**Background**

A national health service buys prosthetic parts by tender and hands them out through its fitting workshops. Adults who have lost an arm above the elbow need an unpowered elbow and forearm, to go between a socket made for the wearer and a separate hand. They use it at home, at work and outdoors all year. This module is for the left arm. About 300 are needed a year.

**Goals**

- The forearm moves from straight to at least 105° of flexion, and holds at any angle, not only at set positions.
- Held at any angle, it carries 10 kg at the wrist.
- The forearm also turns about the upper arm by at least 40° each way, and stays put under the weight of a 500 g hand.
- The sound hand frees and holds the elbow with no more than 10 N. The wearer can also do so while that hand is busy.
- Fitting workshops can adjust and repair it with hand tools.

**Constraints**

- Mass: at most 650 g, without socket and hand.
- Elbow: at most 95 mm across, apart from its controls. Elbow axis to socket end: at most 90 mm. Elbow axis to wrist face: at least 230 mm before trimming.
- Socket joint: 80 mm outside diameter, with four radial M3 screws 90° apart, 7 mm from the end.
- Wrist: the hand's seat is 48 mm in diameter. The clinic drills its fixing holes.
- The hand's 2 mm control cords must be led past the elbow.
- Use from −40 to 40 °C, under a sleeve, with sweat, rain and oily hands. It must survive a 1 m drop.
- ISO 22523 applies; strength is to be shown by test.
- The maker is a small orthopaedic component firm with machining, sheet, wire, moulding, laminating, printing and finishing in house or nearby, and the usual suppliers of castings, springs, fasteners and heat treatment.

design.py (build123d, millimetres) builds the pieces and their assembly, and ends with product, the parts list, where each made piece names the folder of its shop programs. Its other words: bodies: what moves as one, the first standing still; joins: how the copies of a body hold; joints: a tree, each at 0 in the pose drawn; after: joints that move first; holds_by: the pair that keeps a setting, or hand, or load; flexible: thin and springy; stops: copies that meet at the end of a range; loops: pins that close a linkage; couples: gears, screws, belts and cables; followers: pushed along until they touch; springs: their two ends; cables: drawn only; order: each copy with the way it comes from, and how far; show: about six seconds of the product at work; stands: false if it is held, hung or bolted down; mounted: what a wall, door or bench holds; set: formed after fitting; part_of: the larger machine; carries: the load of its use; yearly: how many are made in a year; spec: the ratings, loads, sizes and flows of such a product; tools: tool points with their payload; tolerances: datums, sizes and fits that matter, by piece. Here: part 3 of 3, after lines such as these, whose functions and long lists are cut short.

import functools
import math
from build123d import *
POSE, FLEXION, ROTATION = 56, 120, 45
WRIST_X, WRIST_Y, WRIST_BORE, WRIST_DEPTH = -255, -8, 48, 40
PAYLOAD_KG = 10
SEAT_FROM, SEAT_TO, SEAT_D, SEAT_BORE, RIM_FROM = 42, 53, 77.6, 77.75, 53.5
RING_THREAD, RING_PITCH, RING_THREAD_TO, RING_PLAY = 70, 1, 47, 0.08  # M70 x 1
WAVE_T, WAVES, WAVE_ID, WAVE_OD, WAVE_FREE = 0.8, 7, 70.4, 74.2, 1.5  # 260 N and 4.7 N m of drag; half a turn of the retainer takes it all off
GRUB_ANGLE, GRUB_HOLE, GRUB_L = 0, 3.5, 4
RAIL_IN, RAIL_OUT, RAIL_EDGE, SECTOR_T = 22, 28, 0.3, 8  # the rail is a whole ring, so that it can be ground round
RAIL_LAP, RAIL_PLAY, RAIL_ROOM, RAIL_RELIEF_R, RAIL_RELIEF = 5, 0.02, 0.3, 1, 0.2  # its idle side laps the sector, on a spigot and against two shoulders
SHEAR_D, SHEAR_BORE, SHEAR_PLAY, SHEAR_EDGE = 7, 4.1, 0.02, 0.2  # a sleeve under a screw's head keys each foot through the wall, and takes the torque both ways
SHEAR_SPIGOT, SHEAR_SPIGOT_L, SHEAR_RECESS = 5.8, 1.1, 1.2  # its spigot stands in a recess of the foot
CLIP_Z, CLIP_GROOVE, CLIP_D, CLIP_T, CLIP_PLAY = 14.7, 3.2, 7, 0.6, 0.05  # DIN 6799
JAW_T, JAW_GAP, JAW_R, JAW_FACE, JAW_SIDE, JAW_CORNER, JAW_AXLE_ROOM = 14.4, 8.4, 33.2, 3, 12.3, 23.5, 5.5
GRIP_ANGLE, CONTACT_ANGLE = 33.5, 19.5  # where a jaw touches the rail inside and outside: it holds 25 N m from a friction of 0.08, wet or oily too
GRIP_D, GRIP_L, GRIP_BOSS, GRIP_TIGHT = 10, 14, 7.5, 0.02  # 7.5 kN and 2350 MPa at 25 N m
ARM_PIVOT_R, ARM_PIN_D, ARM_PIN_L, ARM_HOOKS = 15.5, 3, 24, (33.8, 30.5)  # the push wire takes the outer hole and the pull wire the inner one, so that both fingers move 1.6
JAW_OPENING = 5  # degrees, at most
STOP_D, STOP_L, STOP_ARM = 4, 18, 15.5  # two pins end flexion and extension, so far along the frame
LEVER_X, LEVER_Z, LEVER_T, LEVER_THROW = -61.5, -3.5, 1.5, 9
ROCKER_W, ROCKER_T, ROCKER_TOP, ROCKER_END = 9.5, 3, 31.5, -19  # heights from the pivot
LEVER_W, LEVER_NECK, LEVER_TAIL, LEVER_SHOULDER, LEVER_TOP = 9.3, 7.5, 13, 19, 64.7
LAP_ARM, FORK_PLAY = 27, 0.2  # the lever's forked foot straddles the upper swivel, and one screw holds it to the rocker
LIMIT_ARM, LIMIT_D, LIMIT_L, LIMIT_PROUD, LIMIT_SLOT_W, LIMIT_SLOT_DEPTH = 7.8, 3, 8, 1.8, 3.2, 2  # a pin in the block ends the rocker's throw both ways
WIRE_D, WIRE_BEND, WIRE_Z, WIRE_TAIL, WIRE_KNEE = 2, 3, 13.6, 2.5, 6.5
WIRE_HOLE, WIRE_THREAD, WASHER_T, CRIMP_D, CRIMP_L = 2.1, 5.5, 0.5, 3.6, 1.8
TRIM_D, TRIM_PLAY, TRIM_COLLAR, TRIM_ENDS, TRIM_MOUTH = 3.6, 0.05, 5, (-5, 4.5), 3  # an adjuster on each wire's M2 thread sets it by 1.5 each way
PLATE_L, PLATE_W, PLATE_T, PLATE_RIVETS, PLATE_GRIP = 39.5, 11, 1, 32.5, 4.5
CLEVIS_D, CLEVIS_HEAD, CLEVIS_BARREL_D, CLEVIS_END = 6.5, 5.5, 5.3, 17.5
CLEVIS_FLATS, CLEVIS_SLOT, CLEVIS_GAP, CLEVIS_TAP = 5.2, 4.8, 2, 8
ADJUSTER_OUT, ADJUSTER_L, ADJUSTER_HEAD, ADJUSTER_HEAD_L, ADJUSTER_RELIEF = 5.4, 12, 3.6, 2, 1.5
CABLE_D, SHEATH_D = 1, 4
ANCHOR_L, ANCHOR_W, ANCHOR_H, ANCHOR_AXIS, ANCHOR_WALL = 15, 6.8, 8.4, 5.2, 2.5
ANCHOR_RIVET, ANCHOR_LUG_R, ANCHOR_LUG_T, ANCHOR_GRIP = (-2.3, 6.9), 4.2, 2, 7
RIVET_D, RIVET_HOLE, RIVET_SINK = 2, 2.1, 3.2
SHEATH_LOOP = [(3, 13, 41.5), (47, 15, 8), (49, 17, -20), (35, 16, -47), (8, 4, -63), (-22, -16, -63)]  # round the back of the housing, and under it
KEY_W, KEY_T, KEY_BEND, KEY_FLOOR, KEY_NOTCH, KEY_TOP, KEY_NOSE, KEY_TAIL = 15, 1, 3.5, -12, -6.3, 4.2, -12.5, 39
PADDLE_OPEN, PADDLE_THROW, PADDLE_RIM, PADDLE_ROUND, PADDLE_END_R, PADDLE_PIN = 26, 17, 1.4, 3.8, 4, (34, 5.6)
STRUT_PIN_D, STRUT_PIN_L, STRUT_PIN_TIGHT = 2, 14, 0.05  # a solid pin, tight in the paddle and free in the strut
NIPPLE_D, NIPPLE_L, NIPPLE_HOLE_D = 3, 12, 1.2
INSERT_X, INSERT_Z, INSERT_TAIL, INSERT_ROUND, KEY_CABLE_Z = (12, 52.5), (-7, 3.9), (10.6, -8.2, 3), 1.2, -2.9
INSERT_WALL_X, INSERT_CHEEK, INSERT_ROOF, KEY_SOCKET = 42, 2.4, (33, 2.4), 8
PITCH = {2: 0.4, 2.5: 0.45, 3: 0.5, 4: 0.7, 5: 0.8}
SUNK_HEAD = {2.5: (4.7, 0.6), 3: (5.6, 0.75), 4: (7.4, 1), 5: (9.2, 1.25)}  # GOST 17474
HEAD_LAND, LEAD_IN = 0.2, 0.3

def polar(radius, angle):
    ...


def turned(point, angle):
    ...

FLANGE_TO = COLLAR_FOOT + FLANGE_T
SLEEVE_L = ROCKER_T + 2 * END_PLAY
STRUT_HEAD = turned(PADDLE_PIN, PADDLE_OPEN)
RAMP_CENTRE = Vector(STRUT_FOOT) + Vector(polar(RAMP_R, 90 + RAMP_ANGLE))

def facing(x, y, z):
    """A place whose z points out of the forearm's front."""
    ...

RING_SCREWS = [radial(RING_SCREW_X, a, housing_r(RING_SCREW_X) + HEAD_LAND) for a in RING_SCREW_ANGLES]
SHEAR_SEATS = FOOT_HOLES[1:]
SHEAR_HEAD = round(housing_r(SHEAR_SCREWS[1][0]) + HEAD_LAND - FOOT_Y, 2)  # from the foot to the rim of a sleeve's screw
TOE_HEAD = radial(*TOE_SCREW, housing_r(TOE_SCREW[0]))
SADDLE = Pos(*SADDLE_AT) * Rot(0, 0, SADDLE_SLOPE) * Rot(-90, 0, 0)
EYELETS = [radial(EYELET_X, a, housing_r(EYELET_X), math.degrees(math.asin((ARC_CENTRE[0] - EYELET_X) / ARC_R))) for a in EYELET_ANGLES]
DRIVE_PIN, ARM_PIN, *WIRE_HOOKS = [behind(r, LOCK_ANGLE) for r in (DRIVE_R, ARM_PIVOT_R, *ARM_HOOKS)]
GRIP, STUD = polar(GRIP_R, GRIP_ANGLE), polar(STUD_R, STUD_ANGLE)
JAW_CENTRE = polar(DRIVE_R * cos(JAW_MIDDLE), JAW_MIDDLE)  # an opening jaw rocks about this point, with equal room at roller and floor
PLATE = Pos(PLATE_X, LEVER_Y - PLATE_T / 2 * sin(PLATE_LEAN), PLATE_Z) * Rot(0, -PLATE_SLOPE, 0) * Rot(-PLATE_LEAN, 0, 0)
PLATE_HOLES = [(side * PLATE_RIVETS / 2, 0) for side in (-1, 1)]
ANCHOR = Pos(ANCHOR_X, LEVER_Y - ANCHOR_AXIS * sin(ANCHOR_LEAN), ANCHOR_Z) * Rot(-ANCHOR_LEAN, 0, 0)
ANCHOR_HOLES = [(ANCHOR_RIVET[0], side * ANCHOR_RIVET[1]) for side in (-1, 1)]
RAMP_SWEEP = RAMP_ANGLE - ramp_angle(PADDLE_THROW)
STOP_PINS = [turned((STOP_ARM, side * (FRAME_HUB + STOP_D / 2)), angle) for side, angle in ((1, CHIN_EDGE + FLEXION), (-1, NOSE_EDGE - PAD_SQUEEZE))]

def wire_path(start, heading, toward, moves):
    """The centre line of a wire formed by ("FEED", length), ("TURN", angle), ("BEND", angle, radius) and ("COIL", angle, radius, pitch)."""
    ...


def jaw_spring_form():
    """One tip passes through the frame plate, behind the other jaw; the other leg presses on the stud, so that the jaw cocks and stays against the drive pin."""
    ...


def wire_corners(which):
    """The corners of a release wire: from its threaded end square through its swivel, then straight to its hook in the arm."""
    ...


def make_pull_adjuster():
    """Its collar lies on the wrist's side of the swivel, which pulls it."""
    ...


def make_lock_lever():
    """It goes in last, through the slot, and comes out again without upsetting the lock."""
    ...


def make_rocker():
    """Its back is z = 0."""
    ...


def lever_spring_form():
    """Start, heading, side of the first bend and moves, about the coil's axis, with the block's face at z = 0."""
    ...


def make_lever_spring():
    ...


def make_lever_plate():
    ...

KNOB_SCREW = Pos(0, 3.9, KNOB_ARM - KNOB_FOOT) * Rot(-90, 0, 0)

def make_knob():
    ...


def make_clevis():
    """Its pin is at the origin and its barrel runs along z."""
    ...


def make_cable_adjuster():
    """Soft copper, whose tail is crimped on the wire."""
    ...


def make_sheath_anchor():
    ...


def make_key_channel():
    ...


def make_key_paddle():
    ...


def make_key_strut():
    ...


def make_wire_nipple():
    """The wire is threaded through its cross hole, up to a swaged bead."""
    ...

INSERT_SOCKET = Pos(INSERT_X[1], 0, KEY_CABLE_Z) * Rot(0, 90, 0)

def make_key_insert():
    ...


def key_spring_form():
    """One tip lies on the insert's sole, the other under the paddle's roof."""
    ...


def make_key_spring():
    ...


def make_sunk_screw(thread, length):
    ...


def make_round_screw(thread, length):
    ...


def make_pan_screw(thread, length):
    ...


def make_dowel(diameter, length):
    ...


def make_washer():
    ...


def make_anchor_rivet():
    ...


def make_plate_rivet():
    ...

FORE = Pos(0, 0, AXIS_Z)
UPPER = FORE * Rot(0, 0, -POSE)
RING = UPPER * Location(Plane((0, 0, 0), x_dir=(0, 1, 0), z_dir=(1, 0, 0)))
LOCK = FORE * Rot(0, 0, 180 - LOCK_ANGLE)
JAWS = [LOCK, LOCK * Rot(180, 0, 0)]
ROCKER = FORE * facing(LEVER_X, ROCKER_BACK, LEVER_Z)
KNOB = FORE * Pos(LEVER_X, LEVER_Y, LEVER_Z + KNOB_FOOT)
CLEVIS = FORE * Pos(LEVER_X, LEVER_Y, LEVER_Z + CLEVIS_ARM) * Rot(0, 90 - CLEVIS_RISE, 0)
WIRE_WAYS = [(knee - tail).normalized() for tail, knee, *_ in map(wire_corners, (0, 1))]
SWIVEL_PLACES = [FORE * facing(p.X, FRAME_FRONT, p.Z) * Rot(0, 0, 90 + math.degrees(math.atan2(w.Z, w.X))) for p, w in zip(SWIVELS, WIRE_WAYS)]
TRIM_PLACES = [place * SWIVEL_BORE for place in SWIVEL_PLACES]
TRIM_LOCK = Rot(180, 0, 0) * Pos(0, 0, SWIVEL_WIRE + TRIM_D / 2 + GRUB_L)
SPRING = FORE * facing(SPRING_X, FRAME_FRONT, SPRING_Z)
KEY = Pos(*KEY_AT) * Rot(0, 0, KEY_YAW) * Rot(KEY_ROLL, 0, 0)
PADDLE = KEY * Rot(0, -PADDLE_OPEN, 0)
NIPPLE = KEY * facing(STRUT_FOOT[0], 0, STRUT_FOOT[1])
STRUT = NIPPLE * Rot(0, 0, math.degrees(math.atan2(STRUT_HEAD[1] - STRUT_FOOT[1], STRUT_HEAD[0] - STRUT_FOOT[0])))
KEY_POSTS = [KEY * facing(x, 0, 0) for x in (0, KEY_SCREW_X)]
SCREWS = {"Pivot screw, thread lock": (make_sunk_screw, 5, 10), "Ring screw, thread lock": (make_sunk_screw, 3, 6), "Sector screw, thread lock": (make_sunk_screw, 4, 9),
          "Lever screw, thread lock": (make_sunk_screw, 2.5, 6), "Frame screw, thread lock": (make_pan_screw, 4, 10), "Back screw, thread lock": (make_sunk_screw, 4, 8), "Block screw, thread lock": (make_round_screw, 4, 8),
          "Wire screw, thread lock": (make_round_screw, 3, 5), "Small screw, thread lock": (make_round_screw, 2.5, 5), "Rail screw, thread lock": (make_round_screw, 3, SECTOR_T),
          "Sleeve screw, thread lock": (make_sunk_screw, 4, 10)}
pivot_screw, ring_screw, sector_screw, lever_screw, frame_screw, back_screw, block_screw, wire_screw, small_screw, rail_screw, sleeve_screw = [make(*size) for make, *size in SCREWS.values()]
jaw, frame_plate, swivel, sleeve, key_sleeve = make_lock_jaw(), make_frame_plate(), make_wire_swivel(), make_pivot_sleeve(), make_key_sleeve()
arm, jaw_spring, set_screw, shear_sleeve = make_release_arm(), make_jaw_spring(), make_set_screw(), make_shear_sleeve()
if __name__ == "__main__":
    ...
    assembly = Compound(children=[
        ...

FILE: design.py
        TRIM_PLACES[1] * make_pull_adjuster(),  # Pull adjuster-1
        SWIVEL_PLACES[0] * TRIM_LOCK * set_screw,  # Set screw, thread lock-2
        SWIVEL_PLACES[1] * TRIM_LOCK * set_screw,  # Set screw, thread lock-3
        *[place * Pos(0, 0, SLEEVE_L) * make_washer() for place in SWIVEL_PLACES],  # Washer
        *[place * Pos(0, 0, SLEEVE_L + WASHER_T) * Rot(0, 0, a) * wire_screw for place, a in zip(SWIVEL_PLACES, (30, -45))],  # Wire screw, thread lock
        ROCKER * make_rocker(),  # Rocker-1
        ROCKER * Pos(0, 0, -LEVER_T) * make_lock_lever(),  # Lock lever-1
        ROCKER * Pos(0, LAP_ARM, ROCKER_T) * lever_screw,  # Lever screw, thread lock-1
        SPRING * make_lever_spring(),  # Lever spring-1
        FORE * PLATE * make_lever_plate(),  # Lever plate-1
        *[FORE * PLATE * Pos(*p, PLATE_T) * make_plate_rivet() for p in PLATE_HOLES],  # Plate rivet
        KNOB * make_knob(),  # Knob-1
        KNOB * KNOB_SCREW * lever_screw,  # Lever screw, thread lock-2
        CLEVIS * make_clevis(),  # Clevis-1
        CLEVIS * Pos(0, CLEVIS_FLATS / 2, 0) * Rot(-90, 0, 0) * small_screw,  # Small screw, thread lock-1
        CLEVIS * Pos(0, 0, CLEVIS_END + ADJUSTER_OUT - ADJUSTER_L) * make_cable_adjuster(),  # Cable adjuster-1
        FORE * ANCHOR * make_sheath_anchor(),  # Sheath anchor-1
        *[FORE * ANCHOR * Pos(*p, ANCHOR_LUG_T) * make_anchor_rivet() for p in ANCHOR_HOLES],  # Anchor rivet
        KEY * make_key_channel(),  # Key channel-1
        KEY * make_key_insert(),  # Key insert-1
        *[place * key_sleeve for place in KEY_POSTS],  # Key sleeve
        *[place * Rot(a, 0, 0) * Pos(0, 0, KEY_W / 2) * Rot(0, 0, 35) * small_screw for place in KEY_POSTS for a in (0, 180)],  # Small screw, thread lock
        PADDLE * make_key_paddle(),  # Key paddle-1
        PADDLE * facing(PADDLE_PIN[0], STRUT_PIN_L / 2, PADDLE_PIN[1]) * make_dowel(STRUT_PIN_D, STRUT_PIN_L),  # Strut pin-1
        STRUT * make_key_strut(),  # Key strut-1
        NIPPLE * make_wire_nipple(),  # Wire nipple-1
        KEY_POSTS[0] * make_key_spring(),  # Key spring-1
    ])


# ---------------------------------------------------------------- product
def at(place, x=0, y=0, z=0):
    return [round(v, 3) for v in (place * Pos(x, y, z)).position]

def way(place, x=0, y=0, z=1):
    return [round(b - a, 5) for a, b in zip(place.position, (place * Pos(*Vector(x, y, z).normalized())).position)]


def copies(name, *numbers):
    return [f"{name}-{n}" for n in numbers]


def made(name, material, finish, **more):
    return {name: {"folder": name.lower().replace(" ", "_"), "material": material, "finish": finish, **more}}


def thread(male, d, pitch, z0, z1):
    return [{"male": male, "d": d, "pitch": pitch, "from": [0, 0, z0], "to": [0, 0, z1]}]


def wire_thread(which):
    tail = wire_corners(which)[0]
    return [{"male": True, "d": WIRE_D, "pitch": PITCH[WIRE_D], "from": at(Pos(tail)), "to": at(Pos(tail + WIRE_WAYS[which] * WIRE_THREAD))}]


def screw_entry(make, d, length):
    kind = {make_sunk_screw: "slotted raised countersunk screw GOST 17474", make_round_screw: "slotted round head screw GOST 17473", make_pan_screw: "slotted pan head screw ISO 1580"}[make]
    neck = d / 2 - SUNK_HEAD[d][0] / 2 - HEAD_LAND if make is make_sunk_screw else 0
    return {"bought": f"{kind} M{d}x{length} A2", "material": "stainless steel 304", "finish": "stainless steel", "threads": thread(True, d, PITCH[d], round(neck, 2), -length)}


def put(names, source=None, travel=30, **more):
    return {"put": [names] if isinstance(names, str) else names, **({"from": source, "travel": travel} if source else {}), **more}


def each(name, places, travel=20, first=1, sign=1):
    return [put(f"{name}-{first + k}", way(place, z=sign), travel) for k, place in enumerate(places)]


def run(bodies, points):
    """A cable through points, heading from each one's neighbour to the next."""
    ways = [(Vector(points[min(k + 1, len(points) - 1)]) - Vector(p)).normalized() + (Vector(p) - Vector(points[k - 1])).normalized() if 0 < k < len(points) - 1
            else Vector(points[min(k + 1, len(points) - 1)]) - Vector(points[max(k - 1, 0)]) for k, p in enumerate(points)]
    return [[body, list(p), [round(v, 3) for v in w.normalized()]] for body, p, w in zip(bodies, points, ways)]


def tip(form, place):
    """Where a wire spring ends."""
    return at(place, *wire_path(*form)[-1] @ 1)


UP, DOWN, FRONT, BACK, WRISTWARD = [0, 0, 1], [0, 0, -1], [0, -1, 0], [0, 1, 0], [-1, 0, 0]
FLESH, STEEL, SS304, SS303, SS301 = "#eec3a2 plastic", "stainless steel", "stainless steel 304", "stainless steel 303", "stainless spring steel 301"
SS420, BLACK = "stainless steel 420", "blackened steel"
sheath = [["forearm", at(FORE * ANCHOR, x, 0, ANCHOR_AXIS), way(ANCHOR, 1, 0, 0)] for x in (ANCHOR_WALL - ANCHOR_L / 2, ANCHOR_L / 2)]
sheath += run([*["forearm"] * 2, *["housing"] * 2, *["socket"] * 4], [sheath[-1][1], *[at(FORE, *p) for p in SHEATH_LOOP], at(KEY * INSERT_SOCKET)])[1:-1]
sheath += [["socket", at(KEY * INSERT_SOCKET, z=z), way(KEY, -1, 0, 0)] for z in (0, -KEY_SOCKET)]
inner_wire = [["lever", at(CLEVIS, z=LEVER_NECK / 2 + 0.6), way(CLEVIS)], ["clevis", at(CLEVIS, z=CLEVIS_END + ADJUSTER_OUT), way(CLEVIS)], ["forearm", at(FORE * ANCHOR, -ANCHOR_L / 2, 0, ANCHOR_AXIS), way(ANCHOR, 1, 0, 0)], *sheath,
              ["socket", at(KEY, INSERT_WALL_X - 3, 0, KEY_CABLE_Z), way(KEY, -1, 0, 0)], ["nipple", at(NIPPLE, NIPPLE_D / 2), way(KEY, -1, 0, 0)]]
trim_thread = thread(False, WIRE_D, PITCH[WIRE_D], TRIM_ENDS[0], TRIM_ENDS[1] - TRIM_MOUTH)
PRESSED, PAYLOAD_N = {"key": PADDLE_THROW}, 9.81 * PAYLOAD_KG

product = {
    "name": "Passive elbow-forearm prosthesis module",
    "yearly": 300,
    "pieces": {
        **made("Forearm shell", "PA6-GF30", "#d9a274 plastic"), **made("Elbow housing", "PA6-GF30", "#b3a27c plastic"),
        **made("Socket collar", "aluminium 7075-T6", "dark grey anodised aluminium"),
        **made("Seat ring", "aluminium 7075-T6", "grey anodised aluminium", threads=thread(False, RING_THREAD, RING_PITCH, SEAT_FROM, RING_THREAD_TO)),
        **made("Retainer", "aluminium 6061-T6", "grey anodised aluminium", threads=thread(True, RING_THREAD, RING_PITCH, SEAT_FROM + 0.7, RING_THREAD_TO - 1)),
        **made("Friction washer", "phenolic laminate", "brown plastic"), **made("Shim", "phosphor bronze", "bronze"),
        # A spring maker forms it to this size; it is not a stock washer
        "Wave spring": {"bought": f"wave spring washer {WAVE_ID} x {WAVE_OD} x {WAVE_T}, {WAVES} waves, free height {WAVE_FREE}", "material": SS301, "finish": STEEL, "flexible": True},
        "Set screw, thread lock": {"bought": f"ISO4026 M3x{GRUB_L}"},
        **made("Cord eyelet", "PA6", FLESH), **made("Eyelet keeper", "PA6", FLESH), **made("Extension pad", "rubber NBR", "#e8e4dc rubber"), **made("Cord guide", "PA12", "#dcb400 paint"),
        **made("Bush", "phosphor bronze", "bronze"), **made("Flanged bush", "phosphor bronze", "bronze"), **made("Axle", "stainless steel 17-4PH", STEEL), **made("Hinge strap", SS304, STEEL),
        **made("Lock sector", "aluminium 7075-T6", "dark grey anodised aluminium"), **made("Lock rail", SS420, BLACK),
        **made("Lock jaw", SS420, BLACK), **made("Drive pin", SS420, STEEL), **made("Release arm", SS301, BLACK),
        **made("Jaw spring", SS301, STEEL, flexible=True), "E-clip": {"bought": f"stainless E-clip DIN 6799 {CLIP_GROOVE}", "material": SS301, "finish": STEEL, "flexible": True},
        "Grip roller": {"bought": f"hardened stainless bearing roller DIN 5402 {GRIP_D} x {GRIP_L}", "material": SS420, "finish": STEEL},
        "Stop pin": {"bought": f"hardened stainless dowel pin ISO 8734 C1 {STOP_D} m6 x {STOP_L}", "material": SS420, "finish": STEEL},
        "Limit pin": {"bought": f"hardened stainless dowel pin ISO 8734 C1 {LIMIT_D} m6 x {LIMIT_L}", "material": SS420, "finish": STEEL},
        "Arm pin": {"bought": f"hardened stainless dowel pin ISO 8734 C1 {ARM_PIN_D} m6 x {ARM_PIN_L}", "material": SS420, "finish": STEEL},
        **made("Frame plate", SS301, BLACK), **made("Frame block", "aluminium 7075-T6", "dark grey anodised aluminium"),
        "Washer": {"bought": "ISO7089 M3", "material": SS304, "finish": STEEL},
        **made("Pivot sleeve", "phosphor bronze", "bronze"), **made("Wire swivel", "phosphor bronze", "bronze"),
        **made("Push wire", SS301, STEEL, threads=wire_thread(0)), **made("Pull wire", SS301, STEEL, threads=wire_thread(1)),
        **made("Push adjuster", "brass C360", "brass", threads=trim_thread), **made("Pull adjuster", "brass C360", "brass", threads=trim_thread),
        "Crimp sleeve": {"bought": f"copper crimp stop sleeve for {WIRE_D} mm wire", "material": "copper", "finish": "copper"},
        **made("Lock lever", SS301, STEEL), **made("Rocker", SS304, STEEL), **made("Lever spring", SS301, BLACK, flexible=True), **made("Lever plate", SS304, STEEL),
        "Plate rivet": {"bought": f"countersunk solid rivet ISO 1051 {RIVET_D} mm, grip {PLATE_GRIP}", "material": "aluminium 5052-H32", "finish": "aluminium", "set": True},
        "Anchor rivet": {"bought": f"RIVET {RIVET_D}x{ANCHOR_GRIP}"},
        **made("Knob", "PA6", FLESH), **made("Sheath anchor", "PA6", "#e4d58e plastic"),
        **made("Clevis", SS303, "polished stainless steel", threads=thread(False, 3, PITCH[3], CLEVIS_END - CLEVIS_TAP, CLEVIS_END)),
        **made("Cable adjuster", "copper", "copper", threads=thread(True, 3, PITCH[3], 0, ADJUSTER_L - ADJUSTER_HEAD_L - ADJUSTER_RELIEF)),
        **made("Key channel", "aluminium 5052-H32", "#7c8078 anodised aluminium"), **made("Key insert", "PA12", FLESH), **made("Key paddle", "PA6", FLESH), **made("Key strut", "PA12", FLESH),
        **made("Key sleeve", "brass C360", "brass"), **made("Wire nipple", "brass C360", "brass"), **made("Key spring", SS301, STEEL, flexible=True),
        **made("Shear sleeve", SS303, STEEL),
        "Strut pin": {"bought": f"ISO2338 {STRUT_PIN_D}x{STRUT_PIN_L}", "material": SS303, "finish": STEEL},
        **{name: screw_entry(*kind) for name, kind in SCREWS.items()},
    },
    "bodies": {
        "socket": ["Socket collar-1", "Key channel-1", "Key insert-1", *copies("Key sleeve", 1, 2), *copies("Small screw, thread lock", 2, 3, 4, 5), "Key spring-1"],
        "housing": ["Elbow housing-1", "Seat ring-1", "Retainer-1", "Friction washer-1", "Shim-1", "Wave spring-1", "Set screw, thread lock-1", *copies("Ring screw, thread lock", *range(1, 7)),
                    *copies("Cord eyelet", 1, 2, 3, 4), *copies("Eyelet keeper", 1, 2, 3, 4), *copies("Extension pad", 1, 2), "Cord guide-1", *copies("Flanged bush", 1, 2), "Bush-1", "Lock sector-1",
                    "Lock rail-1", *copies("Rail screw, thread lock", 1, 2, 3), *copies("Stop pin", 1, 2), "Sector screw, thread lock-1", *copies("Shear sleeve", 1, 2), *copies("Sleeve screw, thread lock", 1, 2)],
        "forearm": ["Forearm shell-1", "Axle-1", "Frame block-1", "Limit pin-1", "Drive pin-1", "Arm pin-1", "Lever plate-1", "Sheath anchor-1", "Lever spring-1",
                    *[c for name in ("Hinge strap", "Pivot screw, thread lock", "Frame plate", "Block screw, thread lock", "Back screw, thread lock", "Pivot sleeve", "Frame screw, thread lock",
                                     "Jaw spring", "E-clip", "Plate rivet", "Anchor rivet") for c in copies(name, 1, 2)]],
        "lever": ["Lock lever-1", "Rocker-1", "Knob-1", *copies("Lever screw, thread lock", 1, 2)],
        "front jaw": ["Lock jaw-1", "Grip roller-1"], "back jaw": ["Lock jaw-2", "Grip roller-2"], "front arm": ["Release arm-1"], "back arm": ["Release arm-2"],
        "push wire": ["Push wire-1", "Crimp sleeve-1", "Wire swivel-1", "Washer-1", "Wire screw, thread lock-1", "Push adjuster-1", "Set screw, thread lock-2"],
        "pull wire": ["Pull wire-1", "Crimp sleeve-2", "Wire swivel-2", "Washer-2", "Wire screw, thread lock-2", "Pull adjuster-1", "Set screw, thread lock-3"],
        "clevis": ["Clevis-1", "Small screw, thread lock-1", "Cable adjuster-1"],
        "paddle": ["Key paddle-1", "Strut pin-1"], "strut": ["Key strut-1"], "nipple": ["Wire nipple-1"],
    },
    "joins": [
        *[[c, "Forearm shell-1", "overmould"] for c in copies("Hinge strap", 1, 2)],
        *[[c, "Elbow housing-1", "press"] for c in copies("Flanged bush", 1, 2)], *[[c, "Lock sector-1", "press"] for c in ("Bush-1", *copies("Stop pin", 1, 2))],
        *[[f"Eyelet keeper-{n}", f"Cord eyelet-{n}", "glue"] for n in (1, 2, 3, 4)], *[[c, "Elbow housing-1", "glue"] for c in copies("Cord eyelet", 1, 2, 3, 4)],
        *[[c, "Elbow housing-1", "glue"] for c in ("Extension pad-1", "Extension pad-2", "Cord guide-1")],
        *[[f"Grip roller-{n}", f"Lock jaw-{n}", "press"] for n in (1, 2)], *[[pin, plate, "press"] for pin in ("Drive pin-1", "Arm pin-1") for plate in copies("Frame plate", 1, 2)],
        *[[c, "Drive pin-1", "clamp"] for c in copies("E-clip", 1, 2)], ["Limit pin-1", "Frame block-1", "press"], ["Lock rail-1", "Lock sector-1", "glue"],
        ["Friction washer-1", "Retainer-1", "glue"], ["Crimp sleeve-1", "Push wire-1", "crimp"], ["Crimp sleeve-2", "Pull wire-1", "crimp"], ["Strut pin-1", "Key paddle-1", "press"],
    ],
    "joints": [
        {"name": "upper-arm rotation", "type": "hinge", "on": "socket", "moves": "housing", "at": at(RING, z=FLANGE_TO), "axis": way(RING), "range": [-ROTATION, ROTATION],
         "holds_by": ["Friction washer-1", "Socket collar-1"]},
        {"name": "elbow", "type": "hinge", "on": "housing", "moves": "forearm", "at": at(FORE), "axis": UP, "range": [-POSE, FLEXION - POSE], "after": PRESSED,
         "holds_by": ["Lock jaw-2", "Lock rail-1"]},
        {"name": "key", "type": "hinge", "on": "socket", "moves": "paddle", "at": at(KEY), "axis": way(KEY, 0, 1, 0), "range": [0, PADDLE_THROW]},
        {"name": "key strut", "type": "hinge", "on": "paddle", "moves": "strut", "at": at(KEY, STRUT_HEAD[0], 0, STRUT_HEAD[1]), "axis": way(KEY, 0, 1, 0)},
        {"name": "key nipple", "type": "hinge", "on": "socket", "moves": "nipple", "at": at(KEY, RAMP_CENTRE.X, 0, RAMP_CENTRE.Y), "axis": way(KEY, 0, 1, 0)},
        {"name": "lock lever", "type": "hinge", "on": "forearm", "moves": "lever", "at": at(ROCKER), "axis": BACK, "range": [0, LEVER_THROW]},
        {"name": "clevis", "type": "hinge", "on": "lever", "moves": "clevis", "at": at(CLEVIS), "axis": BACK},
        *[{"name": name, "type": "hinge", "on": "forearm", "moves": name, "at": at(place, *centre), "axis": way(place), **more} for end, place in zip(("front", "back"), JAWS)
          for name, centre, more in ((f"{end} arm", (ARM_PIVOT_R, 0), {}), (f"{end} jaw", JAW_CENTRE, {"range": [0, JAW_OPENING]}))],
        *[{"name": name, "type": "turn-slide", "on": arm, "moves": name, "at": at(FORE, *hook), "axis": UP} for name, arm, hook in zip(("push wire", "pull wire"), ("back arm", "front arm"), WIRE_HOOKS)],
    ],
    # Each jaw's spring turns it until it grips the rail, or until its arm's finger holds it open
    "followers": [{"joint": name, "between": [f"Lock jaw-{n}", f"Release arm-{n}"], "toward": -1} for n, name in ((1, "front jaw"), (2, "back jaw"))],
    "loops": [
        *[{"between": ["lever", name], "type": "ball", "at": at(place, z=SLEEVE_L / 2), "axis": BACK} for name, place in zip(("push wire", "pull wire"), SWIVEL_PLACES)],
        {"between": ["nipple", "strut"], "at": at(NIPPLE), "axis": way(KEY, 0, 1, 0)},
    ],
    # The wire only pulls, and first takes up its slack: the knob also works the lever alone, while the wire slides through the nipple
    "couples": [{"follows": "lock lever", "drive": "key nipple", "ratio": LEVER_THROW / RAMP_SWEEP, "cable": True},
                {"follows": "clevis", "drive": "lock lever", "ratio": -1, "cable": True}],  # the wire keeps the clevis pointing at the anchor
    "stops": [
        {"joint": "upper-arm rotation", "at": -ROTATION, "between": ["Socket collar-1", "Seat ring-1"]}, {"joint": "upper-arm rotation", "at": ROTATION, "between": ["Socket collar-1", "Seat ring-1"]},
        # Both pads cushion extension, and the second stop pin ends it if they are squeezed further
        {"joint": "elbow", "at": -POSE, "between": ["Forearm shell-1", "Extension pad-1"]}, {"joint": "elbow", "at": FLEXION - POSE, "between": ["Frame plate-1", "Stop pin-1"]},
        *[{"joint": "lock lever", "at": end, "between": ["Rocker-1", "Limit pin-1"]} for end in (0, LEVER_THROW)],
        {"joint": "key", "at": 0, "between": ["Wire nipple-1", "Key insert-1"]}, {"joint": "key", "at": PADDLE_THROW, "between": ["Wire nipple-1", "Key insert-1"]},
    ],
    "springs": [
        *[{"copy": f"Jaw spring-{n}", "from": ["forearm", at(place, *jaw_spring_form()[0])], "to": [jaw, tip(jaw_spring_form(), place)]} for n, jaw, place in zip((1, 2), ("front jaw", "back jaw"), JAWS)],
        {"copy": "Lever spring-1", "from": ["forearm", at(SPRING, *lever_spring_form()[0])], "to": ["lever", tip(lever_spring_form(), SPRING)]},
        {"copy": "Key spring-1", "from": ["socket", at(KEY_POSTS[0], *key_spring_form()[0])], "to": ["paddle", tip(key_spring_form(), KEY_POSTS[0])]},
    ],
    # There is no supply rail, motor or sensor: one Bowden cable, a 1 mm wire in a 4 mm sheath, runs from the key's nipple to the lever's clevis.
    # The sheath is held only at its two ends; its free loop is led through points on the links
    "cables": [{"d": SHEATH_D, "finish": "#dcb39b plastic", "through": sheath}, {"d": CABLE_D, "finish": STEEL, "through": inner_wire}],
    "order": [
        put("Elbow housing-1"), put("Flanged bush-1", UP), put("Flanged bush-2", DOWN),
        {"group": "lock", "steps": [
            put("Lock sector-1"), put("Bush-1", UP), put("Lock rail-1", UP), put(copies("Rail screw, thread lock", 1, 2, 3), UP),
            put("Lock jaw-1", way(LOCK, *polar(1, CONTACT_ANGLE), 0), 45), put("Grip roller-1", UP), put("Lock jaw-2", way(LOCK, *polar(1, -CONTACT_ANGLE), 0), 45), put("Grip roller-2", DOWN),
            put(copies("Stop pin", 1, 2), UP), put("Drive pin-1", UP, 40), put("Frame plate-1", UP), put("Frame plate-2", DOWN), put("Arm pin-1", UP),
            put("Release arm-1", DOWN), put("Release arm-2", UP), put("Jaw spring-1", DOWN), put("Jaw spring-2", UP), put(copies("E-clip", 1, 2), way(LOCK, 1, 0, 0), 10),
            put("Push wire-1", UP), put("Crimp sleeve-1", path=[[0, 0, -1.9], [0, 20, 0]]), put("Pull wire-1", DOWN), put("Crimp sleeve-2", path=[[0, 0, 1.9], [0, 20, 0]])]},
        put("@lock", path=[[*turned(move, -POSE), 0] for move in ((55, 0), (4, 10.5), (4.8, 1.8), (55, 0))]),
        put("Axle-1", UP, 80), *[put(f"{name}-{n}", way(UPPER * seat), 20) for n, seat in enumerate(SHEAR_SEATS, 1) for name in ("Shear sleeve", "Sleeve screw, thread lock")],
        put("Sector screw, thread lock-1", way(UPPER * TOE_HEAD), 20),
        *each("Cord eyelet", [UPPER * p for p in EYELETS]), *each("Eyelet keeper", [UPPER * p for p in EYELETS], 8, sign=-1),
        put(copies("Extension pad", 1, 2), way(UPPER, 0, 1, 0)), put("Cord guide-1", way(UPPER, 0, -1, 0)),
        *[put(name, [round(-v, 5) for v in w], 15) for names, w in zip((("Push adjuster-1", "Wire swivel-1"), ("Wire swivel-2", "Pull adjuster-1")), WIRE_WAYS) for name in names],
        {"group": "block", "steps": [put("Frame block-1"), put("Limit pin-1", FRONT)]},
        put("@block", BACK), put("Block screw, thread lock-1", UP), put("Block screw, thread lock-2", DOWN),
        put(copies("Pivot sleeve", 1, 2), FRONT), put("Rocker-1", FRONT), put("Lever spring-1", FRONT), put(copies("Frame screw, thread lock", 1, 2), FRONT),
        put(copies("Washer", 1, 2), FRONT), put(copies("Wire screw, thread lock", 1, 2), FRONT),
        # With the rocker held at the end of its throw, a straight driver turns each adjuster from the wrist's side until its jaw just slips, then 2 turns on for the push wire and 1.5 for the pull wire.
        # The collars carry the wires' force, so the set screws need only be snug. The lock is tried before the shell goes on. A worn lock is set again in the same way.
        put(copies("Set screw, thread lock", 2, 3), BACK, 15),
        {"group": "forearm", "steps": [
            # The shell is moulded round the straps, not slid on
            put(copies("Hinge strap", 1, 2)), put("Forearm shell-1", WRISTWARD, 45), put("Sheath anchor-1", way(ANCHOR)), put(copies("Anchor rivet", 1, 2), way(ANCHOR)),
            put("Lever plate-1", way(PLATE)), put(copies("Plate rivet", 1, 2), way(PLATE))]},
        put("@forearm", WRISTWARD, 90), put("Pivot screw, thread lock-1", UP), put("Pivot screw, thread lock-2", DOWN), put(copies("Back screw, thread lock", 1, 2), way(SADDLE)),
        put("Lock lever-1", UP, 40), put("Lever screw, thread lock-1", FRONT, 60), put("Knob-1", UP), put("Lever screw, thread lock-2", BACK),
        {"group": "ring", "steps": [put("Seat ring-1"), *[put(c, way(RING), 40) for c in ("Wave spring-1", "Shim-1", "Socket collar-1", "Friction washer-1", "Retainer-1")]]},
        put("@ring", way(RING)), *each("Ring screw, thread lock", [UPPER * p for p in RING_SCREWS]), put("Set screw, thread lock-1", way(UPPER, 0, 1, 0)),
        {"group": "key", "steps": [
            put("Key paddle-1"), put("Key spring-1", way(PADDLE, z=-1)), put("Key sleeve-1", way(KEY, 0, -1, 0)), put("Key strut-1", way(PADDLE, z=-1)), put("Strut pin-1", way(KEY, 0, -1, 0)),
            put("Key insert-1", way(KEY, z=-1)), put("Wire nipple-1", way(KEY, 0, -1, 0)), put("Key sleeve-2", way(KEY, 0, -1, 0)), put("Key channel-1", way(KEY, z=-1)),
            put(copies("Small screw, thread lock", 2, 4), way(KEY, 0, -1, 0)), put(copies("Small screw, thread lock", 3, 5), way(KEY, 0, 1, 0))]},
        put("@key", FRONT),
        {"group": "cable end", "steps": [put("Clevis-1"), put("Cable adjuster-1", way(CLEVIS))]},
        put("@cable end", path=[list(Vector(way(CLEVIS)) * 7.5), [0, -20, 0]]), put("Small screw, thread lock-1", BACK),
    ],
    "show": [
        {"move": PRESSED, "seconds": 0.4}, {"move": {"elbow": -POSE}, "seconds": 1}, {"move": {"elbow": FLEXION - POSE}, "seconds": 1.5},
        {"move": {"elbow": 0}, "seconds": 0.8}, {"move": {"key": 0}, "seconds": 0.4},
        {"move": {"upper-arm rotation": -ROTATION}, "seconds": 0.8}, {"move": {"upper-arm rotation": 10}, "seconds": 1}, {"move": {"upper-arm rotation": 0}, "seconds": 0.3},
    ],
    "tools": [{"on": "Forearm shell-1", "at": at(FORE, WRIST_X, WRIST_Y), "payload_kg": PAYLOAD_KG}],
    # The rated 10 kg hangs along the forearm; held across the wrist it is 25 N m on the lock, as in the loads of "spec"
    "carries": [{"on": ["Forearm shell-1"], "newtons": PAYLOAD_N, "way": WRISTWARD}],
    "stands": False, "mounted": ["Socket collar-1", "Key channel-1"], "part_of": "above-elbow prosthesis",
    # Each wire is set to its own jaw, so only the change of the ground rail's width along its length comes off the lost motion
    "tolerances": {
        "Lock rail": {"features": [{"at": [0, 0, 0], "d": 2 * r, "size": [-0.01, 0.01], "ra": 0.4} for r in (RAIL_IN, RAIL_OUT)]},
        "Lock sector": {"features": [*[{"at": [*p, 0], "size": [0, 0.02]} for p in STOP_PINS], {"at": [RAIL_IN - RAIL_PLAY, 0, SECTOR_T / 4], "size": "h8"},
                                     *[{"at": at(seat, z=-SHEAR_RECESS / 2), "d": SHEAR_SPIGOT, "size": "H9", "position": 0.05} for seat in SHEAR_SEATS]]},
        "Elbow housing": {"features": [{"at": at(seat, z=SHEAR_HEAD / 2), "d": SHEAR_D, "size": "H7", "position": 0.05} for seat in SHEAR_SEATS]},
        "Lock jaw": {"features": [{"at": [*polar(RAIL_OUT, CONTACT_ANGLE), 0], "place": 0.02}, {"at": [*GRIP, JAW_T / 2 - 1], "size": [0, 0.01], "position": 0.03}]},
    },
    "spec": {
        "grams": 650, "use": "held", "celsius": [-40, 40], "drop_mm": 1000,
        "work": [{"drive": "key", "by": "arm", "out": "lock lever", "travel": LEVER_THROW}],
        "loads": [{"on": "Forearm shell-1", "newtons": PAYLOAD_N, "way": BACK, "at": at(FORE, WRIST_X, WRIST_Y)}, {"joint": "elbow", "newton_metres": round(-PAYLOAD_N * WRIST_X / 1000)}],
    },
}
